**Powder-coating arm on a track**

**Who and why**
- Job coaters and makers of cabinets and frames spray long hanging parts by hand. Cover is uneven, and painters stand in the dust.
- They need a six-axis arm that carries two powder guns side by side and travels along the booth.
- Middle of the market: price matters, but downtime costs more. 100 a year.

**Work**
- Track stroke 3,400 mm at 1 m/s.
- Payload 10 kg at the tool flange.
- The flange reaches any height from 0.7 to 2.2 m above the floor, 1.1 m from the track's centreline.
- The arm swings 180° either way.
- Speed of each axis: swing and shoulder 150°/s, elbow 245°/s, wrist 450, 650 and 450°/s.
- Nozzles repeat within ±1 mm.

**Must fit**
- Guns: bodies 52 mm wide, two M6 cross holes 40 mm apart, one 8 mm powder tube each. Tubes must not hang loose round the wrist.
- Concrete floor, M16 anchors, up to 10 mm out of level.
- Track footprint at most 4.5 x 0.95 m, with everything fixed beside it.
- At most 1,300 kg, for the usual shop crane.
- 380 V three-phase, 8.2 kW of motors. The control cabinet stands outside the booth.

**Environment and safety**
- Fine combustible powder settles everywhere (dust zone 22). It must stay out of motors, gears and guides, and outer faces must wipe clean.
- Every axis holds its position when power fails.
- A carriage that runs away at full speed must stop on the track.

**Service**
- Wear parts can be reached without taking the machine off the floor.

---

**What the work asks of the arm**

The hard points are the ends of the height band. The links are 725 mm from shoulder to elbow and about 925 mm from elbow to flange, so the stretched arm reaches 1,650 mm. The shoulder stands 1,372 mm above the floor. At 2.2 m the flange gets √(1,650² − 828²) = 1,427 mm out. At 0.7 m the lower arm lies level at its limit, and the flange gets 725 + √(925² − 672²) = 1,360 mm out. Both beat 1,100 mm.

A bed bolted straight to the floor would be cheaper. It drops the shoulder to about 829 mm, and at 2.2 m the arm then reaches only √(1,650² − 1,371²) = 918 mm. So the track gets a stand.

**Torques, axis by axis**

With the arm stretched level, estimated masses give the shoulder (35 × 0.36 + 28 × 0.75 + 14 × 1.25 + 12 × 1.6 + 10 × 1.84) × 9.81 = 870 N m. The same forearm asks the elbow for about 290 N m.

| Axis | Needs | Rated | Motor speed |
|---|---|---|---|
| Track | 390 kg to move | 1,300 N | 3,000 rpm |
| Swing | about 110 kg m² to turn | 860 N m | 4,020 rpm |
| Shoulder | 870 N m | 1,080 N m | 4,020 rpm |
| Elbow | 290 N m | 390 N m | 5,910 rpm |
| Roll | 32 N m | 43 N m | 3,000 rpm |
| Bend | 23 N m | 41 N m | 4,330 rpm |
| Twist | 10 N m at 100 mm offset | 25 N m | 3,000 rpm |

The wrist figures are for the 10 kg alone, centred on the gun pivot 192 mm ahead of the flange. Swing lifts no weight. Its 2,400 N m peak brings the stretched arm to speed in 2.62 × 110 / 2,400 = 0.12 s, leaving out the motor's own inertia.

Swing, shoulder and elbow each use a hollow cycloidal reducer with its own main bearings, driven through one spur pair. The motor stands beside the axis, which leaves the bore free for cables. Every motor has a spring-applied brake.

**Moving 390 kg along 3.4 m**

A ball screw is the first thought. A 32 mm screw with a 28 mm core, fixed at both ends 3.6 m apart, whirls at about 21.9 × 28 / 3,600² × 10⁷ = 470 rpm. At 1 m/s even a 40 mm lead needs 1,500 rpm. A module 2 helical rack has no such limit. Its 30-tooth pinion advances 200 mm a turn, and a 10:1 right-angle gearbox lets the motor lie under the slide.

Two size 30 rails, 410 mm apart, carry four blocks at 290 mm pitch. The stretched arm tips the carriage with 870 N m, or 870 × √(1 / 0.58² + 1 / 0.82²) = 1.8 kN a block when it points askew. Weight and acceleration add to that, so the block make must be checked for all three.

The drive has its own plate, hung in slots, so the mesh is set with a screw before the arm plate covers it.

**A frame for a hundred a year**

Stand and bed are welded from box tube; a cast bed would need large patterns for few pieces. The bed beams are 76 × 152 × 4 mm. Rail seats are welded on and then milled together, because the weld pulls the beams out of line. Picked shims under the twelve feet keep the bolts from bending the bed.

Each post stands on an M20 screw. It can go down 16.9 mm before the nuts meet, and up 5 mm before the screw's end drops into the sole.

**Keeping powder out**

A sheet hood covers rails and rack, and pans close the bed from below. The slide passes out through a 29 mm slot on each side. The motor cable and an oil line cross one slot in a notch of the slide. Bare, they would be rubbed by any lip there, so a slit rubber filling lies round them, flush with both faces of the slide. An oiler feeds the blocks and a felt pinion on the rack.

The arm is sealed with gaskets and lip seals and fed with clean air. The air enters at the base, flows through the reducers' cable tubes, and leaves by a 5 mbar valve in the elbow's cover. A pressure switch sits beside that valve, so a large leak on the way also trips the drives.

**Cast links**

Base, turret, lower arm, elbow housing, forearm and two wrist housings are sand cast. At 100 a year a die-casting tool would not pay, and the curved hollow shapes would take much welding. The shape pays for it with 1.1 to 1.5° of draft, 3 mm of machining stock and openings for the cores. Base and turret are iron, where weight is cheap. The castings beyond the shoulder are aluminium A356.

The lower arm's section, about 192 × 86 mm with 7 mm walls, sees roughly 30 MPa if the full 5,100 N m of a shoulder crash acts on it.

**A wrist that the hoses go through**

A usual wrist, with its bend axis crosswise, folds the tubes at one point through the whole bend angle. Here the middle axis is slanted at 60°, so each of two knuckles keeps a fixed 60° bend however the wrist turns. In each, a nylon liner of 24 mm bore carries the two powder tubes and the gun cable past the gears.

Motors inside the wrist would block that way, and would add 8 kg × 0.69 m × 9.81 = 54 N m at the elbow. They sit behind the forearm instead. Three concentric shafts run forward to spur gears, and bevel pairs carry bend and twist on. Spur teeth are ground, bevels are lapped in pairs, and ground shims set each bevel mesh.

The price is coupling: the bend and twist motors must also follow the axes before them.

**Stops**

Two switches trip 6 mm past the stroke, and the buffers meet after 15 mm. Two more switches trip 70 mm earlier and stop a carriage that is too fast. With 3,900 N on 390 kg it stops from 1 m/s in about 50 mm, and 79 mm are there. That leaves 29 ms for switch, controller and driver to react, which must be proved.

Each large arm axis ends on a clamped ring that slips in a crash and so limits the force. The swing's ring pushes a sliding dog, which is what allows a full 360°.

**Cables**

The chain bends at 150 mm, 7.5 times its thickest cable. In the arm the leads run along each axis between two clips and twist there. Swing twists 180° over 0.53 m, shoulder 90° over 0.28 m and elbow 165° over 0.46 m. That is 320 to 360°/m, the limit of the 360°/m robot cable, which is why the elbow's cover is 200 mm deep.

**Assembly and service**

Stand, bed, rails and rack come first, then the slide with its drive, the covers and the arm plate. The turret takes its two drives and then the base from below; lower arm, elbow and forearm follow. The wrist is shimmed on the bench. For work on the belts, the forearm comes off with its motors by eight screws and four plugs. Oval lids open onto the cable loops.

**Check against the brief**

- Stroke and track speed: met, 3,430 mm between the buffers and 300 / 60 × 0.2 = 1 m/s.
- Height band at 1.1 m: met, 1.36 m at the worse end.
- Payload: met by the sums above, but not yet shown for roll. Its centre must stay within 100 mm of the twist axis; roll then needs up to 10 × 9.81 × 0.36 = 35 N m, and roughly 5 more for the hand's own weight, of its 43, so little is left: the hand must be weighed, and the roll gearmotor may have to grow.
- Axis speeds: met by the gearing, one axis at a time, the elbow only just. Its motor turns at 5,910 rpm of 6,000 at most, and with the arm stretched level it gives 290 × 4.28 / 0.85 = 1,460 W, over its rated 1,000 W, so only for short moves. The same goes for the shoulder, whose motor must give 870 × 2.62 / 0.85 = 2,680 W, over its rated 2,500 W. The motors' torque curves must confirm both. If all three wrist motions add up, the twist motor would need 10,300 rpm, so the controller must slow them.
- Swing ±180°: met, the hard stops lie about 2° beyond.
- Nozzles ±1 mm: to be tested. Wrist play is estimated at 0.3 mm either way.
- Guns and tubes: met at the wrist for size, with two 8 mm tubes in a 24 mm bore; how they stand the twist there is to be tested. Along the arm they need clamps outside, for which the model has only the threads.
- Anchors and 10 mm floor error: met, 21.9 mm of travel.
- Footprint: met, 4.09 × 0.85 m.
- Mass: not shown yet, 1,040 to 1,200 kg by estimate against 1,300; to be weighed before the first lift.
- Supply and motor power: met, 380 V and 8.2 kW. The control cabinet outside the booth isn't in the model.
- Powder: not met yet at rails and rack, because the hood's slots are open. Before release the slots need antistatic rubber lips, and the hood a feed of clean air; a run in powder must show that rails and rack stay clean. The model still lacks the lips and the air feed. To be worked out are how the lips part round the slide's square ends at 1 m/s, with 4 mm of room under the slide and 10 mm over it, and how much air is lost past them and through the 2 mm gaps between pans and sleepers. The arm's sealing is still to be tested, and zone 22 approval is still to be done. Nor do all outer faces wipe clean: the open cable chain and the side brackets' pockets hold powder and need covers.
- Holding without power: to be tested. Every motor has a brake; the shoulder's must hold 870 / 161 = 5.4 N m.
- Runaway stop: to be tested. The sum above needs a working drive; without it, motor brake and buffers must take up ½ × 390 × 1² = 195 J, for which their ratings must be checked.
- Service on the floor: met for belts, cables, rails and rack. For the swing's reducer the arm is lifted off its plate.
- Price: not costed; quotes are needed before release.

Weak spots: cable life at the ends of the ranges, which needs an endurance run; the crash rings, which count on a friction of 0.15 and must have their slip torque measured; and the small bearing at the roll shaft's end, estimated at 2.3 kN against 2.36 kN static, which calls for a stronger one or less peak torque. Near its limits the elbow can also bring the forearm into the turret, which only the controller prevents; that needs a safety-rated limit or a closer hard stop before release.

design.py (build123d, millimetres) builds the pieces and their assembly, and ends with product, the parts list, where each made piece names the folder of its shop programs. Its other words: bodies: what moves as one, the first standing still; joins: how the copies of a body hold; joints: a tree, each at 0 in the pose drawn; stops: copies that meet at the end of a range; couples: gears, screws, belts and cables; cables: drawn only; order: each copy with the way it comes from, and how far; show: about six seconds of the product at work; stands: false if it is held, hung or bolted down; mounted: what a wall, door or bench holds; yearly: how many are made in a year; spec: the ratings, loads, sizes and flows of such a product; drives: what moves each axis; tools: tool points with their payload. Part 1 of 7:

FILE: design.py
"""Six-axis powder-coating arm with a hollow three-roll wrist, on a raised and hooded track."""

import math
from bisect import bisect
from collections import defaultdict, namedtuple
from functools import cache
from itertools import accumulate

from build123d import *


# ---------------------------------------------------------------- shop standards
CLEAR = {3: 3.4, 4: 4.5, 5: 5.5, 6: 6.6, 8: 9, 10: 11, 12: 13.5, 16: 17.5, 20: 22}  # clearance holes, ISO 273
SINK = {4: (7.5, 4.5), 5: (9.5, 5.5), 6: (11, 6.5), 8: (14, 9), 10: (18, 11), 12: (20, 13)}  # counterbores for ISO 4762: across, deep
PITCH = {3: 0.5, 4: 0.7, 5: 0.8, 6: 1, 8: 1.25, 10: 1.5, 12: 1.75, 16: 2, 20: 2.5}
SHEET, STRIP, GUSSET_T, BAR_T, PLATE_T, THICK_T, HEAVY_T = 1.52, 3.04, 4.76, 9.53, 12.7, 15.88, 19.05  # stock sheet and plate
SHIM_T, SLIDE_T, ARM_PLATE_T = 0.91, 15, 18.1  # the two plates of the carriage are ground flat on both faces
BEND_R = {SHEET: 3.2, STRIP: 3.2, GUSSET_T: GUSSET_T}  # inside radius on the brake
PILOT_PLAY, SHRINK, BEARING_GRIP, BEARING_PLAY = 0.04, 0.06, 0.01, 0.02  # a spigot is so much under its seat, a ground shrink fit and a k6 journal so much over their bores; the play of a sliding ring
SPIGOT_PLAY, GEARED_PLAY = 0.2, 0.15  # of the large spigots, and of those among them that set a mesh
TUBE_GRIP, SEAT_GRIP, CLAMP_GAP = 0.09, 0.02, 0.2  # shrink of the cable tubes, an N7 seat under its bearing, and the gap that lets a cap clamp its bearing
STOCK, DRAFT, LEAST_DRAFT = 3, 1.5, 1.1  # machining stock and draft of the castings; faces that are machined have the least
BACKLASH = 0.06  # taken off each tooth
SPUR_BACKLASH, BEVEL_BACKLASH = 0.02, 0.015  # the same in the wrist, which leaves 0.3 either way at the nozzles; its spur teeth are sent out to be ground after hardening, its bevels to be lapped in pairs
ZERO_HOLE = (4, 5)  # across, deep: one lies on each side of every seam, and at the axis's zero a gauge with two pins enters both
# Cap screws are class 12.9, the others 10.9; all go in with thread locker, which also seals the holes that go through.
# Flanges without a gasket take liquid sealant. Gears run in grease. Every gear room has two ports, and the outlet's plug is taken out while grease is pumped in.

# ---------------------------------------------------------------- stand
STROKE, OVERRUN, BUFFER_TRAVEL = 3400, 15, 25  # the switches trip 6 past the stroke, the buffers meet after the overrun
CARRIAGE_Y = -690  # where the carriage stands
STAND_W, STAND_TOP, STAND_L, FRAME_PITCH = 570, 527, 3984, 972
FRAMES = [k * FRAME_PITCH for k in range(-2, 3)]
TUBE_W, TUBE_D, TUBE_WALL, TUBE_R = 76.2, 101.6, 3.2, 6  # box tube of posts and cross members
POST_X, POST_FOOT = (STAND_W - TUBE_W) / 2, 75
POST_TOP = STAND_TOP - TUBE_W
CROSS_L = STAND_W - 2 * TUBE_W
FLOOR_PLATE = (690, 200)
ANCHORS = [(sx * x, sy * 72) for x in (165, 318) for sx in (-1, 1) for sy in (-1, 1)]  # for M16 floor anchors
SOLE = (92, 120)
GUSSET = 95
PAD_L, END_PAD_L, PAD_WINDOW = 150, 230, (360, 70)
SLEEPERS = [-1870, -1100, -330, 330, 1100, 1870]
VENT_D = 7  # lets the air out of tubes that are welded shut

# ---------------------------------------------------------------- bed, guides and rack
FOOT, FOOT_X, FOOT_BOLT = (90, 140), 232, (258, 56)
SLEEPER_L, SLEEPER_H = 540, 50.8
BED_L, BED_H, BED_WALL, RAIL_X = 3958, 152.4, 4, 205
PAD_TOP = STAND_TOP + THICK_T
SLEEPER_Z = PAD_TOP + SHIM_T + THICK_T
BED_Z = SLEEPER_Z + SLEEPER_H
SEAT_Z = BED_Z + BED_H
SECTION_L = 960  # of a rail seat and of a rack
SECTIONS = [(k - 1.5) * SECTION_L for k in range(4)]
SEAT_X, SEAT_T, LAND_X = (135, 228), 13, (151, 191)  # the land is the shoulder of rack and rail
RAIL_Z = SEAT_Z + SEAT_T
RAIL_W, RAIL_H, RAIL_WAIST, RAIL_PITCH = 28, 26, 20.5, 80  # profile rail, size 30
BLOCK_H, BLOCK_W, BLOCK_BODY, BLOCK_FLANGE, BLOCK_L, BLOCK_STEEL, BLOCK_GAP = 42, 90, 58, 16, 97.4, 70, 6
BLOCK_HOLES = [(x, y) for x in (-36, 36) for y in (-26, 26)]
BLOCK_NIPPLE = (6, BLOCK_L / 2 + 6, BLOCK_H - 7)  # for the oil line: across, its end, its height
BLOCKS = [(x, y) for x in (-RAIL_X, RAIL_X) for y in (-145, 145)]
RAIL_HOLES = [(k - 5.5) * RAIL_PITCH for k in range(12)]
RACK_MODULE, RACK_TEETH, RACK_H, RACK_W = 2, 144, 24, 25
RACK_STEP = SECTION_L / RACK_TEETH
HELIX = math.degrees(math.acos(math.pi * RACK_MODULE / RACK_STEP))  # 19.53 degrees
RACK_LINE = LAND_X[0] - RACK_W + RACK_MODULE
RACK_SCREW_X, RACK_HOLES = 142.5, [(k - 2.5) * 160 for k in range(6)]
TRACK_TEETH, FELT_TEETH = 30, 18
TRACK_R, FELT_R = (z * RACK_STEP / (2 * math.pi) for z in (TRACK_TEETH, FELT_TEETH))  # 200 mm a turn
BUFFER_D, BUFFER_L, BUFFER_X, BUFFER_Z = 36, 40, 242, 798
SWITCH_X, SWITCH_Y, FLAG = -105, 1760, (20, 108)
SLOW_DOWN = 70  # a second switch trips so much sooner, and stops a carriage that is over 0.5 m/s there; from full speed it needs 50 of the 79 mm to the buffers
BAYS = [(a + b) / 2 for a, b in zip(SLEEPERS, SLEEPERS[1:])]
PAN_W, PAN_GAP, PAN_SCREW, GLAND_X, GLAND_Y = 376, 2, (180, 180), (-135, -105), 130  # pans close the bed from below
FLOOR_STATIONS = [y + s * PAN_SCREW[1] for y in BAYS for s in (-1, 1)]

# ---------------------------------------------------------------- hood, tray and chain
HOOD_W, HOOD_TOP, SLOT = 580, 912, (814, 843)  # the top cover sags 4 in the middle, and still clears the slide by 5
HOOD_BEAM, HOOD_BEAM_X = (38.1, 63.5), 266
HOOD_BEAM_Z = HOOD_TOP - SHEET - HOOD_BEAM[1] / 2
END_Y = BED_L / 2 + THICK_T  # outer face of the bed's end plates
COVER_L, SEAM = END_Y - 0.5, 0.5  # covers come in two lengths for the 2500 mm brake
TOP_SCREWS = [(x, y) for x in (-HOOD_BEAM_X, HOOD_BEAM_X) for y in (-950, -570, -190, 190, 570, 950)]
SIDE_FLANGES, SIDE_SCREW_X = (100, 15), 199
HATCH, HATCH_Y, HATCH_Z, HATCH_SCREW = (90, 50), 1785, 690, 36
CAP_SCREWS = [(x, z) for x in (-272, 272) for z in (657, 745)]
TRAY_X, TRAY_Z, TRAY_W, TRAY_H, TRAY_L = 412, 325, 186, 120, 1988
TRAY_HOLES = [(-66, -12), (66, 12)]  # on each bracket
TRAY_BRACKET = (215, 110, 50)  # reach, depth, flange
CHAIN_W, CHAIN_H, CHAIN_R, CHAIN_PITCH, CHAIN_RUN = 104, 50, 150, 62.8, 1915  # cable chain
CHAIN_Z = TRAY_Z + SHEET + CHAIN_H / 2
CHAIN_HOLES, CHAIN_START, CHAIN_FIXED, CHAIN_SADDLE = [(-30, 0), (30, 0)], -30, -60, 10
CONNECTOR_BOX, CONNECTOR_BOX_Y = (160, 110, 70), -240

# ---------------------------------------------------------------- carriage
SLIDE, ARM_PLATE = (678, 570), (678, 600)
SLIDE_Z = RAIL_Z + BLOCK_H
BRACKET_X, BRACKET_W, BRACKET_H, BRACKET_RIB, BRACKET_FLANGE, BRACKET_BACK = 295, 44, 87, 15, 12, 9
POCKET_PITCH = (SLIDE[1] - BRACKET_RIB) / 5
POCKETS = [k * POCKET_PITCH for k in range(-2, 3)]
BRACKET_SCREW_X = 321
PLATE_Z = SLIDE_Z + SLIDE_T + BRACKET_H
PLATE_TOP = PLATE_Z + ARM_PLATE_T
HAND_HOLE, HAND_PITCH = 90, (145, 245)
PINION_X, DRIVE_Y = RACK_LINE - TRACK_R, -55  # the drive lies off the middle, so that its motor clears the end plate
DRIVE_PLATE_X, DRIVE_PLATE_Y, DRIVE_PLATE_Z = (20, 148), (-125, 135), 745
HANGERS = [(x, y) for x in (38, 104) for y in (-105, 115)]
HANGER_D, HANGER_L = 25.4, SLIDE_Z - DRIVE_PLATE_Z - THICK_T
FELT_AT, DISTRIBUTOR_AT, DISTRIBUTOR = (RACK_LINE - FELT_R, 72), (46, 66), (30, 55)
OILER_AT, OILER = (TRAY_X - 27, 56), (52, 80)  # it stands outside the hood, on the chain arm
STRIKER = (34, 25.4, 38)
STRIKER_Y = BED_L / 2 - BUFFER_L - STROKE / 2 - OVERRUN - STRIKER[1] / 2
ADJUSTER_AT, HANGER_SLOT = (0, DRIVE_Y + HANGERS[0][1]), 4
CHAIN_ARM_X, CHAIN_ARM_W, CHAIN_ARM_SCREWS = 343, 150, [(312, -55), (312, 25)]
CABLE_SLOT_Y, CLIP_SCREW = 55, (70, 105)
CLIP_D, CLIP_T, CLIP_LINER, CLIP_REACH = 10, 0.8, 1.5, 8  # P-clips: the track motor's cable; band, rubber, and from a bundle's edge to the screw
GLAND_HOLE, STAND_EARTH_X = 12.5, 302

# ---------------------------------------------------------------- arm: axes and pose
SHOULDER_Z, LOWER_ARM_L, ROLL_OFFSET, WRIST_U, WRIST_SPAN, WRIST_ANGLE = 434, 725, 35, 800, 84, 60
LEAN, DROOP, GUN_ANGLE = 9, 9, 30  # lower arm back from upright, forearm below level, guns forward

# ---------------------------------------------------------------- arm: drives of axes 1 to 3
Motor = namedtuple("Motor", "frame length spigot pcd screw flange shaft shaft_l key plug")
LARGE_PLUG, SMALL_PLUG = 26, 19  # hybrid plugs M23 and M15; a small one passes the elbow's 28 bore beside all the thin leads
TRACK_MOTOR = Motor(100, 198, 95, 115, 6, 10, 24, 34, 8, LARGE_PLUG)
SWING_MOTOR = TRACK_MOTOR._replace(length=214)
SHOULDER_MOTOR = TRACK_MOTOR._replace(length=237)
ELBOW_MOTOR = Motor(80, 200, 70, 90, 6, 8, 16, 32, 5, SMALL_PLUG)
# hollow cycloidal reducers: the case has a tapped flange, the carrier is bolted through
Reducer = namedtuple("Reducer", "ratio spigot spigot_l flange flange_t pcd count screw body out carrier lip bolt_pcd bolts bolt input bore pilot input_pcd input_screw")
LARGE = Reducer(52, 256, 20, 308, 22, 286, 16, 10, 264, 52, 232, 244, 200, 8, 12, 76, 52, 56, 66, 5)
SMALL = Reducer(59, 168, 16, 210, 18, 190, 12, 8, 172, 42, 148, 158, 122, 6, 8, 54, 36, 39, 46.5, 4)
# a stop block is let into the rim of a gear plate, under two of its screws: from this radius, so long and so deep; its horn across and high
Stop = namedtuple("Stop", "back length depth horn high")
# a bracket on a gear plate carries a clip for the harness: the bundle's diameter, and its height
Holder = namedtuple("Holder", "bundle high")
# the gear plate between reducer and motor, and the spur pair in it; the seal runs on the centre gear's hub; grease ports, stop blocks and zero hole by their angles from the motor
Stage = namedtuple("Stage", "reducer motor module wheel pinion pocket lobe d rim thick spigot pcd screw tube seal ports pads zero stop holder")
MAIN = Stage(LARGE, SWING_MOTOR, 2, 68, 22, 22, 52, 356, 22, 36, 304, 332, 8, 46, (55, 63, 5), (90, 270), (150, 210), 330, Stop(146, 114, 14, 24, 24), Holder(38, 314))
ELBOW = Stage(SMALL, ELBOW_MOTOR, 1.5, 54, 22, 17, 40, 250, 18, 34, 212, 232, 6, 32, (38, 50, 7), (60, 300), (120,), 0, Stop(98, 84, 11.5, 18, 18.5), Holder(25, 306))
PLATE_LIP, PLATE_SCREWS = 4, 12
GREASE_WAY, GREASE_PLUG, GREASE_Z = 9, 12, 9
# Hard stops lie a little past the controller's ranges. Each has a ring that four screws clamp through curved slots, on bare faces: it holds the drive's peak torque,
# and in a crash it slips, which takes up the arm's energy and limits the force; it is then set back, with new screws. With a friction of 0.15 and the arm stretched at full speed:
#   swing 3100 N m, 19 kN, 282 J in 5 degrees; shoulder 5100 N m, 31 kN, 285 J in 3 degrees; elbow 2050 N m, 18 kN, 143 J in 4 degrees. Ears, horns and dog bear twice these forces.
SWING_RANGE, SHOULDER_RANGE, ELBOW_RANGE, STOP_MARGIN = (-180, 180), (-90, 90), (-75, 255), 2
SLIP = {"swing": 10, "shoulder": 6, "elbow": 8}  # degrees either way
SWING_RING_SCREWS, SWING_EAR, RING_GAP = (-110, -30, 30, 110), 6, (0.5, 1)  # angles from the ear, and its own; a ring's gap round a reducer that it lies on, and round one that it passes
BLOCK_PLAY, BLOCK_CORNER, HORN_FILLET = 0.1, 5, 2.3
DOG_X, DOG_Z, DOG_EAR, DOG_TRAVEL, DOG_PITCH, DOG_PIN = 195, 181, (16, 39), 24, 76, 10  # the swing's dog slides aside, which allows a full turn
DOG_EDGES, DOG_L, DOG_LUG = (-16, 14), 152, (26, 28, 13)  # its long edges from the screws; the lugs on the base that end its travel: across, along, high
GUARD_R, GUARD_SOCKET, GUARD_WALL, GUARD_PLAY = 6, 5, 2.5, 0.3  # the bell mouths on the cable tubes
TUBE_FLARE = (2, 6)  # their other ends widen by so much, over this length
HOLDER_FOOT, HOLDER_T = 36, GUSSET_T  # the clip brackets
# the turret's bracket has the swing's clip on one face and the shoulder's on the other, so that the two runs of the harness pass each other; it points at the shoulder's tube
TURRET_HOLDER_AT, TURRET_HOLDER_SKEW, TURRET_CLIP_Y = (-26, -48), 7, 15
BASE_LOOP, HARNESS_BEND = (80, -90, -88), 40  # in the base the harness lies in a half turn, which begins at a clip on the floor: its corners in x, y and x, and their radius

# ---------------------------------------------------------------- arm: castings
BASE_D, BASE_SEAT, BASE_TOP, BASE_SKIRT, BASE_WALL, BASE_CEILING = 336, 150, 172, 8, 9, 114
BASE_FOOT, FOOT_D, FOOT_H = 165, 66, 28  # four M16 on a 330 square
BASE_BOLTS = [(x, y) for x in (-BASE_FOOT, BASE_FOOT) for y in (-BASE_FOOT, BASE_FOOT)]
SIDE_BOX, REAR_BOX = (-68, 136, -178, 166), (210, 128, 184)  # from x, to x, face y, top; face x, half width, top
SIDE_LID, REAR_LID, LID_RIM = (200, 152), (226, 152), 18
SIDE_LID_AT, REAR_LID_Z = (34, 87), 96
LEDGE, BASE_FLOOR_D, BASE_FLOOR_PCD = (256, 62, 72), 316, 296  # bore, underside and top of the ledge under which a floor closes the base, above its arches
SWING_FACE = BASE_SEAT + LARGE.out + MAIN.rim  # where the turret sits on its gear plate
SHOULDER_SEAT, ELBOW_SEAT, ARM_PARTING = -150, -146, -190  # y of the reducers' seats and of the lower arm's parting plane
SHOULDER_FACE, ELBOW_FACE = SHOULDER_SEAT + LARGE.out + MAIN.rim, ELBOW_SEAT + SMALL.out + ELBOW.rim
TURRET_RING, TURRET_SKIRT, TURRET_DECK, TURRET_WALL = 386, 200, 252, 7
TURRET_PORT, TURRET_PORT_AT, TURRET_BACK, PORT_SEAT = 264, (30, 425), 162, 20
# rows of a sculpted body: station, from and to across, from and to along the pull, fullness, parting
TURRET_ROWS = [(236, -179, 179, -179, 179, 2, 0), (290, -177, 180, -182, 182, 2.1, 0), (360, -168, 184, -185, 185, 2.5, 0), (430, -158, 186, -186, 186, 2.8, 0), (606, -154, 180, -184, 184, 2.8, 0)]
LOWER_ARM_ROWS = [(20, -112, 112, -30, 46, 3.5, 0), (150, -132, 112, -33, 52, 4, 0), (300, -128, 78, -33, 53, 4.5, 0), (430, -124, 68, -33, 53, 4.5, 0), (570, -110, 84, -33, 53, 4.5, 0), (650, -94, 92, -33, 52, 4, 0), (735, -76, 76, -30, 44, 3.5, 0)]
ARM_WALL, SHOULDER_RIM, ELBOW_RIM, RIM_TOP, LID_FACE = 7, 336, 232, 3, 60
Oval = namedtuple("Oval", "x y length r foot screws")
SHOULDER_LID, ELBOW_LID = Oval(40, 4, 62, 100, 117, 14), Oval(694, -2, 56, 74, 84, 12)
LID_T, LID_EDGE, GASKET_T, GASKET_GAP = 4.76, 8, 1, 0.8  # gaskets are squeezed by a fifth
ARM_BOSSES = [(235, -62), (235, -12), (532, -44), (532, 4)]  # for the clamps of the powder hoses
ARM_LUGS = [(228, 112), (232, -148), (575, 98), (572, -134)]
JACK_HOLES, JACK_THREAD = [(0, s * LARGE.pcd / 2) for s in (-1, 1)], 16  # two M8 in the shoulder's rim press the arm off its reducer
SHOULDER_SKIP, ELBOW_SKIP = (0, 1, 14, 15), (4, 5, 6, 7)  # screws that would lie under the beam
CARRIER, CARRIER_AT, CARRIER_Z, CARRIER_SEAT = (104, 46), (330, -25), -20, -28  # a plate inside the lower arm carries two clips for the harness
CARRIER_SCREWS, CARRIER_CLIPS = (-20, 20), (-40, 40)
ARM_LUG_AT = (141, 4, -12)  # the lower arm's earth point, under the shoulder's lid
ELBOW_ROWS = [(-138, -136, 146, -83, 83, 4.5, 0), (30, -134, 148, -84, 84, 4.5, 0), (110, -118, 142, -85, 85, 4.5, 0), (200, -99, 112, -85, 85, 5, 0), (286, -87, 82, -84, 84, 6, 0)]
ROOT_U, ROOT_T, ROOT_W, ROOT_HALF = 280, 18, -37.5, 84  # flange between elbow housing and forearm
ROOT_OPENING = (133, 132)
ROOT_BOLTS = [(w, s * v) for w, v in ((-8, 74), (-67, 74), (36, 34), (-111, 34)) for s in (-1, 1)]
ROOT_PINS = [(ROOT_W + s * 75, 0) for s in (-1, 1)]
ELBOW_PADS, CLAMP_HOLES = [(108, 143), (10, 148)], [(0, -14), (0, 14)]  # each pad of elbow and forearm has two M6 for a hose clamp
BEAM_ROWS = [(290, -100, 24, -62, 62, 3.5, 0), (350, -95, 22, -58, 58, 3.2, 0), (440, -90, 20, -52, 52, 3, 0), (530, -94, 24, -55, 55, 3, 0), (610, -99, 34, -58, 58, 3, 0)]
BEAM_WALL, BEAM_PADS = 5, [(322, 36), (372, 30), (425, 29), (530, 34), (575, 40)]
ROOT_RIB, ROOT_RIB_END = (15, 76), (430, 49)  # a rib on each side of the beam: thick and high at the flange, and where it runs out
BEAM_BOSS, BEAM_BOSS_AT, BEAM_BOSS_TOP = (36, 16), (508, -23), -58
HOSE_WAY, HOSE_MOUTH, CABLE_SEAL, CABLE_SEAL_AT = 34, (450, 512), (7, 22, 7), (-3, 0)  # a trough inside the beam, open on top between two pads, leads the hoses into the hollow wrist
CUFF_U, CUFF_FACE, CUFF_R, CUFF_LOBE, BULKHEAD = 600, 680, (90, 80), 35, 620
CUFF_SCREWS = (69, (90, 135, 180, 225, 270))  # radius, angles from below
LOBE_SCREWS = [(87, -22), (87, 22)]

# ---------------------------------------------------------------- wrist: gearing and bearings
ROLL_U = 715  # seam of axis 4
WRIST_MODULE, RING_TEETH, SHAFT_TEETH = 1.5, 65, 26
SHAFT_W = WRIST_MODULE * (RING_TEETH + SHAFT_TEETH) / 2  # the three concentric shafts lie so far below axis 4
Bevel = namedtuple("Bevel", "module teeth face")
BIG_BEVEL, SMALL_BEVEL = Bevel(3, 32, 10), Bevel(3, 20, 8)
CONE = 90 - WRIST_ANGLE / 2  # pitch cone of all bevels
BEVEL_BACK, BEVEL_HUB, BEVEL_WEB, BEVEL_SEAT, HOLLOW = 35, 33, 28.5, 36, 30
BEVEL_SHIM, RING_SHIM, THIN_SHIM = 1.5, 0.5, 1  # each bevel has a shim, which the fitter grinds to set the mesh
BEVEL_SHOULDER, SHIM_GAP = BEVEL_HUB - BEVEL_SHIM, 0.6  # the back of a small bevel; the room that is left for a thinner shim
IDLER_THREAD, IDLER_NUT, IDLER_KEY, IDLER_WAY = (35, 1, 6), (41, 4), (5, 14, 3, 1.9), 79  # across, pitch, length of its land; across, thick; wide, long, high, sunk; the bore that the idler comes in by
BEVEL_PCD, ROLL_GEAR_PCD, HUB_PCD, WRIST_PCD, TWIST_PCD, FLANGE_PCD, TOOL_PCD = 64, 64, 118, 133, 101, 45, 88
WRIST_ROLLER, TWIST_ROLLER = (80, 120, 16), (60, 90, 13)  # crossed roller bearings: bore, outside, width
MIDDLE_BEARING, INNER_BEARING, SHAFT_BEARING, FRONT_BEARING, PILOT_BEARING = (50, 72, 12), (40, 52, 7), (25, 37, 7), (25, 42, 9), (12, 28, 7)
# the middle bearings carry both tubes: 7.4 and 6.5 kN with axes 5 and 6 at their peaks and 3.1 kN at most at rated torque, against 11.7 kN static and 14.5 kN dynamic
# each ball bearing is pressed in by one ring only, and its other ring slides into place
MIDDLE_SEAT, INNER_SEAT, PILOT_SEAT = (b[1] - BEARING_GRIP for b in (MIDDLE_BEARING, INNER_BEARING, PILOT_BEARING))
SHAFT_SEAT = SHAFT_BEARING[1] - SEAT_GRIP  # in aluminium that the motors warm
MIDDLE_JOURNAL, INNER_JOURNAL, REAR_JOURNAL, PILOT_JOURNAL = (b[0] - BEARING_PLAY for b in (MIDDLE_BEARING, INNER_BEARING, SHAFT_BEARING, PILOT_BEARING))
IDLER_SEAT, FLOATING_SEAT = (b[1] + BEARING_PLAY for b in (INNER_BEARING, FRONT_BEARING))
IDLER_JOURNAL, SHAFT_JOURNAL = INNER_BEARING[0] - BEARING_GRIP, FRONT_BEARING[0] + BEARING_GRIP  # a nut clamps the idler's rings
WRIST_SEAL, TWIST_SEAL, TUBE_SEAL, SHAFT_SEAL = (90, 110, 7), (70, 85, 7), (40, 52, 7), (32, 42, 4)
SHAFT_BEARING_U, SHAFT_CORD, SHAFT_GLAND = BULKHEAD - 13.5, 1.2, 1.6  # the front bearing lies behind the shafts' seal; an O-ring lies before each front bush
SLEEVE_BORE = 86  # the seal of axis 5 runs on a hardened sleeve
LINER, LINER_LEG, LINER_RING = (24, 29.6), (15, 32), (26, 2, 26)  # the elbows that line the knuckles: bore and outside, a leg's ends from the apex; their O-rings: bore, cord, place on the leg
BEND_BUSH, ROLL_BUSH = (20, 22, 15), (14, 16, 15)
BUSH_PLAY = (0.02, 0.06, 0.04)  # off a shaft's rear end, which only passes through a bush, and off its rear and front journals, whose bushes a clamp hub and a pinion squeeze
BEND_LANDS, ROLL_LANDS = ([size[0] - play for play in BUSH_PLAY] for size in (BEND_BUSH, ROLL_BUSH))
ROLL_SEAT, BEND_SEAT, PINION_GRIP = 13, 19, 0.02
ROLL_BORE, BEND_BORE, TWIST_BORE = (d - PINION_GRIP for d in (ROLL_SEAT, BEND_SEAT, SHAFT_JOURNAL))  # pressed on cold with retaining compound, the pinions carry twice the peak torque
ROLL_D, BEND_D, TWIST_D = 152, 146, 112
ROLL_PLATE_BORE, PILOT_RELIEF = 102, 23
ROLL_BEARING_Z, ROLL_PLATE_Z, HUB_FLANGE = -26, (CUFF_FACE - ROLL_U, -24), (132, 2, 14)
BEND_FACE, CAP_TOP = 45, 58
TWIST_BEARING_Z, TWIST_FACE, TOOL_FACE = 48, 59, 82
ROLL_TEETH_Z, BEND_TEETH_Z, TWIST_TEETH_Z = (-50, -38), (-68, -54), (-88, -76)
GEARMOTOR, GEARMOTOR_L, GEARMOTOR_SPIGOT, GEARMOTOR_PCD = 60, 182, 40, 52
PULLEY_TEETH, BELT_PITCH, BELT_W, BELT_CENTRES, TAKE_UP = 22, 8, 20, 72, 3  # the belt of axis 5 pulls 590 N at rated torque and 1430 N at the peak
# each belt's motor pulley runs on two bearings of its own, on a quill that slides with the motor, so that the gearhead gives torque only
QUILL_T, QUILL_NECK, QUILL_BORE, PULLEY_RECESS = 6, 28.5, 15, 18
PULLEY_HUB, PULLEY_KEY = (30, 46), (25, 33)  # across, to; length, middle
MOTOR_V = 32
MOTOR_W = -SHAFT_W + math.sqrt(BELT_CENTRES**2 - MOTOR_V**2)
MOTOR_PLATE_U, BEND_PULLEY_U, TWIST_PULLEY_U, CLAMP_HUB = 212, 223, 256, 10.5
PILLAR, PILLAR_AT, PILLAR_HOLES = (48, ROOT_U - MOTOR_PLATE_U, 17), (-74, 53.5), (-16, 16)  # two solid blocks lead the motors' heat into the forearm, 3.7 W/K
PILLARS = [(PILLAR_AT[0] + w, s * PILLAR_AT[1]) for w in PILLAR_HOLES for s in (-1, 1)]
GUN_CABLE_AT = (17, 0)

# ---------------------------------------------------------------- tool
TOOL_D, TOOL_T, PIVOT_L, CHEEK_GAP, CHEEK_H = 104, 10, 182, 50, (66, 56)
LEVER_R, LEVER_W, LEVER_L, INDEX_PCD = 44, 54, 160, 62
GUN_W, GUN_HOLES, HEAD_HOLES = 52, (62, 102), (-14, 14)
GUN_Y = CHEEK_GAP / 2 + 2 * BAR_T + GUN_W / 2
GUN_STATIONS = (-228, -218, -141, 36, 121, 166)  # tip, nozzle nut, barrel, rear body, its end, hose stub
HEAD_Z = (124, LEVER_L)
GUN_PLUG, GUN_PLUG_HOLE, TOOL_EARTH_AT = (12, 20), 13, (-34, 0)

# ---------------------------------------------------------------- board and sockets
BOARD, BOARD_HOLES, BOARD_AT, BOARD_LIFT = (110, 56, 1.6), [(x, y) for x in (-50, 50) for y in (-23, 23)], (-60, 0), 8  # it stands upright beside the sockets
BOARD_INLET, BOARD_PLUGS = (-49, -13), [(-42 + 15.3 * k, 14) for k in range(6)]  # pin 1 of the plug from the brake outputs, and of one plug for each axis
BOARD_CELL, CELL_PEGS = (42, -14), [(-2.75, 6), (-49.23, -6)]  # pin 1 of the cell's holder, Keystone 2460, and its pegs from there
Socket = namedtuple("Socket", "at d flats length")  # three sizes, so that no plug fits another's socket
POWER_SOCKET, SIGNAL_SOCKET, GUN_SOCKET = Socket((62, -6), 40, 46, 64), Socket((2, 26), 25, 30, 46), Socket((2, -14), 20, 24, 42)
SOCKETS = {"Power socket": POWER_SOCKET, "Socket": SIGNAL_SOCKET, "Gun socket": GUN_SOCKET}
PURGE_INLET_AT, ARM_EARTH_AT = (24, -44), (38, 48)
PRESSURE_SWITCH_AT = (-30, 0)  # in the elbow's cover, at the far end of the purge air's way


# ================================================================ modelling helpers
UP, DOWN = (Align.CENTER, Align.CENTER, Align.MIN), (Align.CENTER, Align.CENTER, Align.MAX)
SLOPE, LEAST_SLOPE = (math.tan(math.radians(a)) for a in (DRAFT, LEAST_DRAFT))


def polar(r, angle):
    return r * math.cos(math.radians(angle)), r * math.sin(math.radians(angle))


def ring(count, pcd, start=None, skip=()):
    """A bolt circle; it straddles the x axis unless it is given a start."""
    return [polar(pcd / 2, (180 / count if start is None else start) + 360 * k / count) for k in range(count) if k not in skip]


def top(z):
    return Plane.XY.offset(z)


def under(z):
    return Plane((0, 0, z), (1, 0, 0), (0, 0, -1))


def holes(face, points, d, depth, sink=None, cone=None):
    """Holes into a face, with a counterbore (across, deep) and a 90 degree countersink or lead-in."""
    mouth = sink[0] if sink else d
    steps = [(cone, 0), (mouth, (mouth - cone) / 2)] if cone else [(mouth, 0)]
    steps += [(mouth, -sink[1]), (d, -sink[1])] if sink else []
    tool = turned([(0, 0), *steps, (d, -depth), (0, -depth)])
    add([tool.moved(face.location * Pos(*p)) for p in points], mode=Mode.SUBTRACT)


def chamfered(profile):
    """The corners (radius, z) of a turned section given as (diameter, z) or (diameter, z, chamfer)."""
    corners, out = [Vector(p[0] / 2, p[1]) for p in profile], []
    for k, p in enumerate(profile):
        here = corners[k]
        near = (corners[k - 1], corners[(k + 1) % len(corners)])
        out += [here + (n - here).normalized() * p[2] for n in near] if len(p) > 2 else [here]
    return [(round(p.X, 4), round(p.Y, 4)) for p in out]


def turned(profile, at=Plane.XY):
    """A solid of revolution about the z axis of a plane."""
    return Solid.revolve(Face(Wire.make_polygon([(r, 0, z) for r, z in chamfered(profile)])), 360, Axis.Z).moved(at.location)


def sleeve(bore, outside, z0, z1, edge=0.3):
    """The section of a plain ring."""
    return [(bore, z0, edge), (outside, z0, edge), (outside, z1, edge), (bore, z1, edge)]


def washer(bore, outside, z0, z1):
    """The same for a ring that is ground on both faces, and keeps its edges."""
    return [(bore, z0), (outside, z0), (outside, z1), (bore, z1)]


def drum(d, z0, z1, at=Plane.XY, d1=None):
    """A cast boss or core print from z0 to z1, which narrows toward z1 by the draft."""
    return turned([(0, z0), (d, z0), (d1 or d - 2 * SLOPE * abs(z1 - z0), z1), (0, z1)], at)


def outline(points, radius=0):
    with BuildSketch(mode=Mode.PRIVATE) as shape:
        with BuildLine():
            Polyline(*points, close=True)
        make_face()
        if radius:
            fillet(shape.vertices(), radius)
    return shape.sketch


def block(w, h, r, z0, z1, at=Plane.XY, centre=(0, 0), lean=SLOPE):
    """A cast pad with round corners, drafted from z0 toward z1."""
    with BuildPart(mode=Mode.PRIVATE) as pad:
        for z, less in ((z0, 0), (z1, lean * abs(z1 - z0))):
            with BuildSketch(top(z)):
                with Locations(centre):
                    RectangleRounded(w - 2 * less, h - 2 * less, max(r - less, 2))
        loft(ruled=True)
    return pad.part.moved(at.location)


def roof(face, reach, pull=Vector(0, 0, 1)):
    """What is taken off a cast face that stands square to the parting, to give it draft: it falls from a ridge, and meets the plane so far from the parting."""
    rise, frame = reach * LEAST_SLOPE, Plane(face.origin - pull * face.origin.dot(pull), pull, face.z_dir)
    section = Face(Wire.make_polygon([(x, -2 * reach, z) for x, z in ((-2 * reach, -rise), (0, rise), (2 * reach, -rise), (2 * reach, 2 * reach), (-2 * reach, 2 * reach))]))
    return Solid.extrude(section, (0, 4 * reach, 0)).moved(frame.location)


def rim_face(d, angle, z, at=Plane.XY):
    """The plane that touches a round piece at an angle and a height."""
    return Plane(at.location * Plane((*polar(d / 2, angle), z), (0, 0, 1), polar(1, angle)).location)


def zero_hole(face):
    d, depth = ZERO_HOLE
    add(turned([(0, 2), (d, 2), (d, -depth), (0, -depth - 0.3 * d)], face), mode=Mode.SUBTRACT)


def grease_way(face, length):
    holes(face.offset(1), [(0, 0)], 6, length, sink=(8, 16))


def clamp_holes(pads):
    for x, y in pads:
        holes(Plane((x, y, 0), (1, 0, 0), (0, 1, 0)), CLAMP_HOLES, 6, 11)


def facing_back(plane):
    return Plane(plane.origin, plane.x_dir, -plane.z_dir)


def egg(r, lobe, apart=SHAFT_W):
    """The outline round two circles, the smaller on +x; as a rule those round axis 4 and the shafts below it."""
    a = math.degrees(math.acos((r - lobe) / apart))
    near, far = [polar(r, s * a) for s in (-1, 1)], [(apart + polar(lobe, a)[0], polar(lobe, s * a)[1]) for s in (-1, 1)]
    return Face(Wire([Edge.make_three_point_arc(near[0], (-r, 0), near[1]), Edge.make_line(near[1], far[1]), Edge.make_three_point_arc(far[1], (apart + lobe, 0), far[0]), Edge.make_line(far[0], near[0])]))


def rib(w, h, r, reach, centre):
    """A pad that stands to both sides of the parting plane z = 0."""
    return block(w, h, r, 0, reach, centre=centre) + block(w, h, r, 0, -reach, centre=centre)


def oval(lid, r0, z0, r1, z1):
    """A boss or opening under one of the lower arm's lids."""
    with BuildPart(mode=Mode.PRIVATE) as boss:
        for r, z in ((r0, z0), (r1, z1)):
            with BuildSketch(top(z)):
                with Locations((lid.x, lid.y)):
                    SlotCenterToCenter(lid.length, 2 * r)
        loft(ruled=True)
    return boss.part


def oval_screws(lid):
    """Screws round an oval lid, from its middle."""
    half = lid.screws // 2
    return [(s * (lid.length / 2 + x), s * y) for s in (-1, 1) for x, y in (polar(lid.r - LID_EDGE, -90 + 180 * k / (half - 1)) for k in range(half))]


def frame_screws(size, across, up):
    """Screws round an oblong lid, from its middle."""
    xs, ys = ([(k / (n - 1) - 0.5) * (s - 2 * LID_EDGE) for k in range(n)] for s, n in zip(size, (across, up)))
    return [(x, y) for x in xs for y in ys if x in (xs[0], xs[-1]) or y in (ys[0], ys[-1])]


def box_tube(w, h, wall, length):
    """Box tube along z, w along x."""
    with BuildPart(mode=Mode.PRIVATE) as tube:
        with BuildSketch():
            RectangleRounded(w, h, TUBE_R)
            RectangleRounded(w - 2 * wall, h - 2 * wall, TUBE_R - wall, mode=Mode.SUBTRACT)
        extrude(amount=length / 2, both=True)
    return tube.part


def folded(points, t, length):
    """Bent sheet along y; points (x, z) are the corners of its middle."""
    path = [Vector(*p) for p in points]
    ways = [(b - a).normalized() for a, b in zip(path, path[1:])]
    sides = [Vector(-w.Y, w.X) * t / 2 for w in ways]
    steps = [sides[0], *(a + b for a, b in zip(sides, sides[1:])), sides[-1]]
    with BuildPart(mode=Mode.PRIVATE) as sheet:
        with BuildSketch(Plane.XZ) as section:
            add(outline([p + s for p, s in zip(path, steps)] + [p - s for p, s in zip(path, steps)][::-1]))
            for p, s, a, b in zip(path[1:], steps[1:], ways, ways[1:]):
                inward = a.cross(b).Z
                fillet(section.vertices().sort_by_distance(p + s * inward)[0], BEND_R[t])
                fillet(section.vertices().sort_by_distance(p - s * inward)[0], BEND_R[t] + t)
        extrude(amount=length / 2, both=True)
    return sheet.part


def tooth_angle(module, teeth, radius, backlash, pressure=20.0):
    """Half the angle that an involute tooth fills at a radius."""
    pitch, a = module * teeth / 2, math.radians(pressure)
    b = math.acos(min(1.0, pitch * math.cos(a) / radius))
    return (math.pi * module / 2 - backlash) / (2 * pitch) + math.tan(a) - a - math.tan(b) + b


def gear_outline(module, teeth, helix=0.0, backlash=BACKLASH):
    """Involute teeth, the first on +x."""
    stretch = 1 / math.cos(math.radians(helix))
    pitch, pressure = module * stretch * teeth / 2, math.degrees(math.atan(math.tan(math.radians(20)) * stretch))
    root, tip = pitch - 1.25 * module, pitch + module
    low = max(root, pitch * math.cos(math.radians(pressure)))
    radii = [low + (tip - low) * f for f in (0, 0.1, 0.35, 0.65, 1)]

    def at(k, r, side):
        return polar(r, 360 * k / teeth + side * math.degrees(tooth_angle(module * stretch, teeth, max(r, low), backlash, pressure)))

    edges = []
    for k in range(teeth):
        flanks = [[at(k, r, side) for r in ([root] if low - root > 0.3 else []) + radii] for side in (-1, 1)]
        foot = math.hypot(*flanks[0][0])
        edges += [Edge.make_spline([Vector(*p) for p in flank]) for flank in flanks]
        edges.append(Edge.make_three_point_arc(flanks[0][-1], at(k, tip, 0), flanks[1][-1]))
        edges.append(Edge.make_three_point_arc(flanks[1][0], at(k + 0.5, foot, 0), at(k + 1, foot, -1)))
    return Face(Wire(edges))


def spur_gear(profile, module, teeth, span, backlash=BACKLASH):
    """A turned blank whose rim, from span[0] to span[1], has teeth."""
    tip, root = module * (teeth + 2), module * (teeth - 2.5) - 1
    rim = Face(gear_outline(module, teeth, backlash=backlash).outer_wire(), [Wire.make_circle(root / 2)]).moved(Pos(0, 0, span[0]))
    return turned([(root, *p[1:]) if p[0] == tip else p for p in profile]) + Solid.extrude(rim, (0, 0, span[1] - span[0]))


def helical_teeth(teeth, z0, z1):
    """A left-handed wheel for the rack; its first tooth lies on +x at half height."""
    twist = -math.degrees((z1 - z0) * math.tan(math.radians(HELIX)) / (teeth * RACK_STEP / (2 * math.pi)))
    section = gear_outline(RACK_MODULE, teeth, HELIX).moved(Location((0, 0, z0), (0, 0, -twist / 2)))
    return Solid.extrude_linear_with_rotation(section, (0, 0, z0), (0, 0, z1 - z0), twist)


def cone_point(bevel, height, inward=0.0):
    """(diameter, z from the apex) at a height over the pitch cone, on the back cone or so far in from it."""
    r, a = bevel.module * bevel.teeth / 2, math.radians(CONE)
    f = 1 - inward * math.sin(a) / r
    return 2 * f * (r + height * math.cos(a)), f * (r / math.tan(a) - height * math.sin(a))


def spherical_involute(angle):
    """How far round the axis a bevel's flank has gone from its base cone, at an angle from the axis."""
    base = math.asin(math.sin(math.radians(CONE)) * math.cos(math.radians(20)))
    return math.acos(math.cos(angle) / math.cos(base)) / math.sin(base) - math.acos(math.tan(base) / math.tan(angle)) if angle > base else 0


def bevel_flank(bevel, height, side, inward=0.0):
    """A point on a flank of the gap on +x."""
    d, z = cone_point(bevel, height, inward)
    half = (math.pi / 2 + BEVEL_BACKLASH / bevel.module) / bevel.teeth + spherical_involute(math.atan2(d / 2, z)) - spherical_involute(math.radians(CONE))
    return Vector(*polar(d / 2, side * math.degrees(half)), z)


def bevel_gaps(bevel):
    """The gaps of a straight bevel gear whose apex is the origin."""
    heights, sections = [bevel.module * f for f in (-1.25, -1, -0.7, -0.3, 0.2, 0.7, 1.15)], []
    for inward in (-1.5, bevel.face + 3):
        left, right = ([bevel_flank(bevel, h, side, inward) for h in heights] for side in (-1, 1))
        sections.append(Wire([Edge.make_spline(left), Edge.make_line(left[-1], right[-1]), Edge.make_spline(right[::-1]), Edge.make_line(right[0], left[0])]))
    gap = Solid.make_loft(sections, ruled=True)
    return [gap.rotate(Axis.Z, 360 * k / bevel.teeth) for k in range(bevel.teeth)]


def section(x, y0, y1, z0, z1, n, mid, slope):
    """The outline across X at x. n: 2 an ellipse, 6 nearly square. Both halves lean in from mid by the draft."""
    y, half, edges = (y0 + y1) / 2, (y1 - y0) / 2, []
    for high in (z1 - mid, z0 - mid):
        lean = min(slope * abs(high), 0.6 * half)
        turns = [k * math.pi / 400 for k in range(401)]
        rise = [abs(math.sin(t)) ** (2 / n) if 0 < k < 400 else 0 for k, t in enumerate(turns)]
        fine = [Vector(x, y + (half - lean * r) * math.copysign(abs(math.cos(t)) ** (2 / n), math.cos(t)), mid + high * r) for t, r in zip(turns, rise)]
        run = [0, *accumulate((b - a).length for a, b in zip(fine, fine[1:]))]
        spots = [(bisect(run, s := run[-1] * k / 12) - 1, s) for k in range(1, 12)]
        points = [fine[0], *(fine[i] + (fine[i + 1] - fine[i]) * ((s - run[i]) / (run[i + 1] - run[i])) for i, s in spots), fine[-1]]
        ways = [Vector(0, -lean, way * high).normalized() * (run[-1] / 12) for way in (1, -1)]
        edges.append(Edge.make_spline(points, ways, parameters=list(range(13)), scale=False))
    return Wire(edges)


def rounded(row, depth, how):
    """Rows that close an end over a depth, as a "dome" or as a barrel about "z"."""
    x, y0, y1, z0, z1, n, mid = row
    y, out = (y0 + y1) / 2, []
    for f in (0.12, 0.2, 0.3, 0.4, 0.5, 0.6, 0.7, 0.8, 0.87, 0.93, 0.97, 0.99, 1):
        fz = f if how == "dome" else 1 - (1 - f) ** 4 * 1.3
        out.append((x + depth * (1 - math.sqrt(1 - f * f)), y + (y0 - y) * f, y + (y1 - y) * f, mid + (z0 - mid) * fz, mid + (z1 - mid) * fz, n, mid))
    return out


def even(rows):
    """Rows at even steps, on curves that pass through the given ones and never overshoot them."""
    steps = [math.hypot(b[0] - a[0], max(abs(v - u) for u, v in zip(a[1:5], b[1:5]))) for a, b in zip(rows, rows[1:])]
    rates = [[(v - u) / h for u, v in zip(a, b)] for a, b, h in zip(rows, rows[1:], steps)]
    slopes = [rates[0], *([2 * p * q / (p + q) if p * q > 0 else 0 for p, q in zip(a, b)] for a, b in zip(rates, rates[1:])), rates[-1]]
    out, count = [], min(max(round(sum(steps) / 25), 12), 24)
    for i in range(count):
        s, k = i * sum(steps) / (count - 1), 0
        while k < len(steps) - 1 and s > steps[k]:
            s, k = s - steps[k], k + 1
        t, h = s / steps[k], steps[k]
        out.append([(1 + 2 * t) * (1 - t) ** 2 * a + t * (1 - t) ** 2 * h * p + t * t * (3 - 2 * t) * b + t * t * (t - 1) * h * q for a, b, p, q in zip(rows[k], rows[k + 1], slopes[k], slopes[k + 1])])
    return out


def body(rows, wall=0.0, start=None, end=None, trim=(0, 0), at=Plane.XY):
    """A smooth solid along X through rows; with a wall, the room inside it, whose ends are moved in by trim. start, end: (depth, how) closes that end."""
    def rate(k, i):
        a, b = rows[max(k - 1, 0)], rows[min(k + 1, len(rows) - 1)]
        return (b[i] - a[i]) / (b[0] - a[0])

    laid = [(r[0], *(r[i] + wall * math.hypot(1, rate(k, i)) * (1 if i % 2 else -1) for i in range(1, 5)), *r[5:]) for k, r in enumerate(rows)]
    for way, how, moved in ((1, start, trim[0]), (-1, end, trim[1])):
        first, *rest = laid[::way]
        first = (first[0] + way * (wall if how else moved), *first[1:])
        laid = ((rounded(first, way * (how[0] - wall), how[1]) if how else [first]) + rest)[::way]
    return Solid.make_loft([section(*r, SLOPE) for r in even(laid)]).moved(at.location)


# ================================================================ castings of the arm
# Each has an outer body with its machining stock, and a room that the core forms; the room's ends are the core prints.
ALONG_X = Plane((0, 0, 0), (0, 1, 0), (1, 0, 0))  # in a link's own frame: z along the link, x up
SIDE_FACE = Plane((SIDE_LID_AT[0], SIDE_BOX[2], SIDE_LID_AT[1]), (1, 0, 0), (0, -1, 0))
REAR_FACE = Plane((REAR_BOX[0], 0, REAR_LID_Z), (0, 1, 0), (1, 0, 0))
SIDE_LID_SCREWS, REAR_LID_SCREWS = frame_screws(SIDE_LID, 5, 4), frame_screws(REAR_LID, 4, 3)
BASE_PINS = [(-BASE_FOOT + 20, BASE_FOOT - 20), (BASE_FOOT - 20, BASE_FOOT - 20)]
ARCH, LID_WALL = (190, 56), 13  # the arches lie between the feet, at the front and at the far side
ARCH_FACES = [Plane((-BASE_D / 2, 0, 0), (0, -1, 0), (-1, 0, 0)), Plane((0, BASE_D / 2, 0), (-1, 0, 0), (0, 1, 0))]
BASE_FLOOR_SCREWS, DOG_SCREWS = ring(LARGE.count, BASE_FLOOR_PCD, 0), [(DOG_X, s * DOG_PITCH / 2) for s in (-1, 1)]
LUG_X, LUG_Y = DOG_X + sum(DOG_EDGES) / 2, DOG_L / 2 + DOG_TRAVEL  # the lugs' middle, and their faces
LUG_BACK = LUG_X - DOG_LUG[0] / 2 - 4  # the top is milled up to here beside them
BASE_ZERO, TURRET_ZERO = rim_face(BASE_D - 2, 120, BASE_TOP - 12), rim_face(TURRET_RING, 120, TURRET_SKIRT + 12)

BASE_PLUG = rim_face(BASE_D - 1, 194, BASE_SEAT - 12)  # a screw closes the thread for the transport bracket


@cache
def base_casting():
    x0, x1, face, high = SIDE_BOX
    with BuildPart() as outer:
        add(turned([(0, BASE_SKIRT), (BASE_D + 4, BASE_SKIRT), (BASE_D - 3, BASE_TOP, 5), (0, BASE_TOP)]))
        add(block(x1 - x0 + 8, 150, 8, BASE_SKIRT, high, centre=((x0 + x1) / 2, face - STOCK + 75 - 3)))
        add(block(150, 2 * REAR_BOX[1] + 8, 12, BASE_SKIRT, REAR_BOX[2], centre=(REAR_BOX[0] + 5.5 - 75, 0), lean=LEAST_SLOPE))
        for s in (-1, 1):
            add(block(*DOG_LUG[:2], 5, REAR_BOX[2] - 1, DOG_Z + DOG_LUG[2], centre=(LUG_X, s * (LUG_Y - STOCK + DOG_LUG[1] / 2))))
        for x, y in BASE_BOLTS:  # a foot, and the rib that slopes up from it
            leg = Plane((0, 0, 0), (x, y, 0), (0, 0, 1))
            reach = math.hypot(x, y)
            add(block(reach - 125 + FOOT_D / 2, FOOT_D, FOOT_D / 2 - 3, BASE_SKIRT, FOOT_H, leg, ((reach + 125 + FOOT_D / 2) / 2, 0)))
            add(block(92, FOOT_D - 1, FOOT_D / 2 - 4, BASE_SKIRT, -STOCK, leg, (reach - 14, 0)))
            with BuildSketch(leg.offset(FOOT_H - 1)):
                with Locations(((reach + 108) / 2, 0)):
                    RectangleRounded(reach - 142, FOOT_D - 4, 8)
            with BuildSketch(leg.offset(128)):
                with Locations((146, 0)):
                    RectangleRounded(40, FOOT_D - 12, 8)
            loft(ruled=True)
    with BuildPart() as room:
        inside = BASE_D - 2 * BASE_WALL
        add(turned([(0, -30), (inside - 2, -30), (inside + 2, BASE_SKIRT), (inside + 1, LEDGE[1] - STOCK), (LEDGE[0], LEDGE[1] - STOCK), (LEDGE[0], LEDGE[2]), (inside, LEDGE[2], 3),
                    (inside - 2, BASE_CEILING, 3), (LARGE.spigot - 2 * STOCK - 4, BASE_CEILING), (LARGE.spigot - 2 * STOCK - 6, BASE_SEAT + STOCK),
                    (LARGE.flange - 2, BASE_SEAT + STOCK), (LARGE.flange - 5, REAR_BOX[2] + 25), (0, REAR_BOX[2] + 25)]))
        with BuildPart(mode=Mode.PRIVATE) as boxes:
            add(block(x1 - x0 - 16, 110, 8, BASE_SKIRT + BASE_WALL, high - BASE_WALL, centre=((x0 + x1) / 2, face + LID_WALL + 55)))
            add(block(110, 2 * REAR_BOX[1] - 12, 8, BASE_SKIRT + BASE_WALL, DOG_Z - 22, centre=(REAR_BOX[0] - LID_WALL - 55, 0)))
            with Locations((0, 0, BASE_CEILING - 0.5)):
                Cylinder(BASE_D / 2 - 3, 100, align=UP, mode=Mode.SUBTRACT)
        add(boxes.part)
        for wall, size in ((SIDE_FACE, SIDE_LID), (REAR_FACE, REAR_LID)):  # the openings; their prints are drawn down to the parting
            w, h = (s - 2 * LID_RIM for s in size)
            with BuildSketch(wall.offset(10)):
                RectangleRounded(w, h, 10)
            extrude(amount=-LID_WALL - 16)
            with Locations(wall.offset(2) * Pos(0, h / 2 + 2)):
                Box(w + 4, wall.origin.Z + h / 2 + 3 - BASE_SKIRT, 28, align=(Align.CENTER, Align.MAX, Align.MIN))
        add(turned([(inside + 2, BASE_SKIRT), (BASE_D - 2, BASE_SKIRT), (BASE_D - 2, LEDGE[2]), (LEDGE[0], LEDGE[2]), (LEDGE[0], LEDGE[1] - STOCK), (inside + 1, LEDGE[1] - STOCK)]), mode=Mode.SUBTRACT)  # the wall behind the two boxes
        for wall in ARCH_FACES:
            with BuildSketch(wall.offset(28)):
                RectangleRounded(ARCH[0], 2 * ARCH[1], ARCH[1] - 8)
            extrude(amount=-72)
    return outer.part, room.part


def make_base():
    outer, room = base_casting()
    with BuildPart() as base:
        add(outer)
        add(room, mode=Mode.SUBTRACT)
        Box(600, 600, 10, align=DOWN, mode=Mode.SUBTRACT)
        holes(top(REAR_BOX[2]), [(0, 0)], LARGE.flange + 4, REAR_BOX[2] - BASE_SEAT)
        holes(top(BASE_SEAT), [(0, 0)], LARGE.spigot, BASE_SEAT - BASE_CEILING + 1, cone=LARGE.spigot + 2)
        holes(under(BASE_CEILING - 1), ring(LARGE.count, LARGE.pcd), CLEAR[LARGE.screw], 60, sink=(SINK[LARGE.screw][0], 5))
        holes(under(LEDGE[1] - STOCK - 1), [(0, 0)], BASE_FLOOR_D + 2, STOCK + 1)
        holes(under(LEDGE[1]), ring(LARGE.count, LARGE.pcd), SINK[LARGE.screw][0] + 1, LEDGE[2] - LEDGE[1])  # the reducer's screws pass through these
        holes(under(LEDGE[1]), BASE_FLOOR_SCREWS, 5, LEDGE[2] - LEDGE[1])
        with BuildSketch(top(DOG_Z)):
            Rectangle(600, 2 * LUG_Y)
            with Locations((LUG_BACK, 0)):
                Rectangle(600, 600, align=(Align.MAX, Align.CENTER))
        extrude(amount=DOG_LUG[2] + 1, mode=Mode.SUBTRACT)
        holes(top(DOG_Z), DOG_SCREWS, 8, 17)
        zero_hole(BASE_ZERO)
        holes(BASE_PLUG, [(0, 0)], 12, 15)
        holes(top(FOOT_H), BASE_BOLTS, CLEAR[16], FOOT_H, sink=(28, 2))
        holes(under(0), [(x, -y) for x, y in BASE_PINS], 12.02, 16)
        for face, size, spare, screws in ((SIDE_FACE, SIDE_LID, 16, SIDE_LID_SCREWS), (REAR_FACE, REAR_LID, 60, REAR_LID_SCREWS)):
            with Locations(face):
                Box(size[0] + spare, 230, 20, align=UP, mode=Mode.SUBTRACT)
            holes(face, screws, 5, 10)
    return base.part


SHOULDER_AXIS = Plane((0, SHOULDER_FACE, SHOULDER_Z), (1, 0, 0), (0, -1, 0))
PORT_AXIS = Plane((TURRET_PORT_AT[0], TURRET_BACK, TURRET_PORT_AT[1]), (1, 0, 0), (0, 1, 0))
UPRIGHT = Plane((0, 0, 0), (0, 0, 1), (1, 0, 0))
TURRET_PADS, TURRET_FRONT = [(444, 56), (292, 62)], 206  # height of the middle and length; their face
DOME_PAD = (584, 20)
GREASE_DOORS = [rim_face(TURRET_RING, angle, SWING_FACE - MAIN.rim + GREASE_Z) for angle in MAIN.ports]  # holes in the skirt, before the plugs of the swing gears
PORT_SCREWS, PORT_BOSS = ring(8, TURRET_PORT + 18), Plane((0, TURRET_BACK, TURRET_PORT_AT[1]), (1, 0, 0), (0, 1, 0))


def port_outline(rim):
    """The port lies off the parting, so its boss is drawn out to it."""
    return egg(TURRET_PORT / 2 + rim + 2, TURRET_PORT / 2 + rim, TURRET_PORT_AT[0])


@cache
def turret_casting():
    """Parted on x = 0."""
    dome, pull, cored, skirt = dict(end=(168, "dome"), at=UPRIGHT), Vector(1, 0, 0), MAIN.spigot - 2 * STOCK, TURRET_SKIRT - 2
    with BuildPart() as outer:
        add(body(TURRET_ROWS, **dome))
        add(roof(SHOULDER_AXIS.offset(-6), TURRET_RING / 2, pull), mode=Mode.SUBTRACT)
        add(turned([(0, skirt - 8), (TURRET_RING, skirt - 8), (TURRET_RING, TURRET_SKIRT + 24), (TURRET_RING - 12, TURRET_SKIRT + 30), (TURRET_RING - 12, TURRET_DECK + 2), (0, TURRET_DECK + 2)])
            - roof(under(skirt), TURRET_RING / 2, pull) - roof(top(TURRET_DECK - 5), TURRET_RING / 2, pull))
        add(turned([(0, 12), (MAIN.d, 12), (MAIN.d, -16), (MAIN.d - 50, -44), (0, -50)], SHOULDER_AXIS) - roof(SHOULDER_AXIS.offset(STOCK), MAIN.d / 2, pull))
        add(Solid.extrude(PORT_BOSS.offset(-90) * port_outline(PORT_SEAT - 2), (0, 102, 0)) - roof(PORT_AXIS.offset(STOCK), TURRET_RING / 2, pull))
        for z, length in TURRET_PADS:
            add(block(length, 62, 8, -160, -TURRET_FRONT, UPRIGHT, (z, -6)))
        add(block(14, 50, 4, -160, 12 - TURRET_FRONT, UPRIGHT, (SHOULDER_Z, 43)))  # rib from the upper pad to the shoulder's rim
        add(block(30, 30, 6, -20, -88, UPRIGHT, DOME_PAD))
    with BuildPart() as room:
        add(body(TURRET_ROWS, TURRET_WALL, trim=(5, 0), **dome))
        add(drum(cored, TURRET_DECK - 20, TURRET_DECK + 10))
        backing = [(PORT_BOSS.offset(y) * port_outline(PORT_SEAT + TURRET_WALL + more)).outer_wire() for y, more in ((-16, 1), (40, 2.5))]  # a full wall stays all round the cover's seat
        add(Solid.make_loft(backing, ruled=True), mode=Mode.SUBTRACT)
        with Locations(SHOULDER_AXIS.offset(-22)):
            Box(600, 600, 300, align=UP, mode=Mode.SUBTRACT)
        add(turned([(0, TURRET_SKIRT - 45), (MAIN.d - 4, TURRET_SKIRT - 40), (MAIN.d - 4, SWING_FACE - STOCK), (cored, SWING_FACE - STOCK), (cored, TURRET_DECK - 12.5), (0, TURRET_DECK - 8)]))
        add(turned([(0, 39), (cored, 35), (cored, -56), (0, -60)], SHOULDER_AXIS))
        add(turned([(0, 39), (TURRET_PORT, 35), (TURRET_PORT, -100), (0, -104)], PORT_AXIS))
    return outer.part, room.part


def make_turret():
    outer, room = turret_casting()
    with BuildPart() as turret:
        add(outer)
        add(room, mode=Mode.SUBTRACT)
        holes(under(TURRET_SKIRT - 20), [(0, 0)], TURRET_RING + 20, 20)
        holes(under(TURRET_SKIRT), [(0, 0)], MAIN.d + 2, SWING_FACE - TURRET_SKIRT)
        holes(under(SWING_FACE), [(0, 0)], MAIN.spigot, MAIN.thick - MAIN.rim + 1, cone=MAIN.spigot + 2)
        holes(under(SWING_FACE), ring(PLATE_SCREWS, MAIN.pcd), MAIN.screw, 17)
        holes(SHOULDER_AXIS.offset(20), [(0, 0)], MAIN.d + 3, 20)
        holes(SHOULDER_AXIS, [(0, 0)], MAIN.spigot, 24, cone=MAIN.spigot + 2)
        holes(SHOULDER_AXIS, ring(PLATE_SCREWS, MAIN.pcd), MAIN.screw, 17)
        extrude(PORT_BOSS * port_outline(PORT_SEAT), 26, (0, 1, 0), mode=Mode.SUBTRACT)
        holes(PORT_AXIS, PORT_SCREWS, 5, 12)
        for door in GREASE_DOORS:
            holes(door, [(0, 0)], GREASE_PLUG + 1, (TURRET_RING - MAIN.d) / 2)
        zero_hole(TURRET_ZERO)
        holes(Plane((-TURRET_FRONT, 0, 0), (0, 0, 1), (-1, 0, 0)), [(z + s * 15, 6) for z, _ in TURRET_PADS for s in (-1, 1)], 6, 10)
    return turret.part


SHOULDER_DEPTH, ELBOW_DEPTH = SHOULDER_SEAT - ARM_PARTING, ELBOW_SEAT - ARM_PARTING
ARM_ENDS = [(0, SHOULDER_RIM, SHOULDER_DEPTH, LARGE, SHOULDER_LID, SHOULDER_SKIP), (LOWER_ARM_L, ELBOW_RIM, ELBOW_DEPTH, SMALL, ELBOW_LID, ELBOW_SKIP)]
BOSS_TOP, ARM_FLOOR = 68, -14
CARRIER_BOSSES = [(CARRIER_AT[0] + x, CARRIER_AT[1]) for x in CARRIER_SCREWS]
ARM_ZEROS = [rim_face(rim - 2, 270 - stage.zero, 8 - depth, Plane((x, 0, 0))) for (x, rim, depth, *_), stage in zip(ARM_ENDS, (MAIN, ELBOW))]
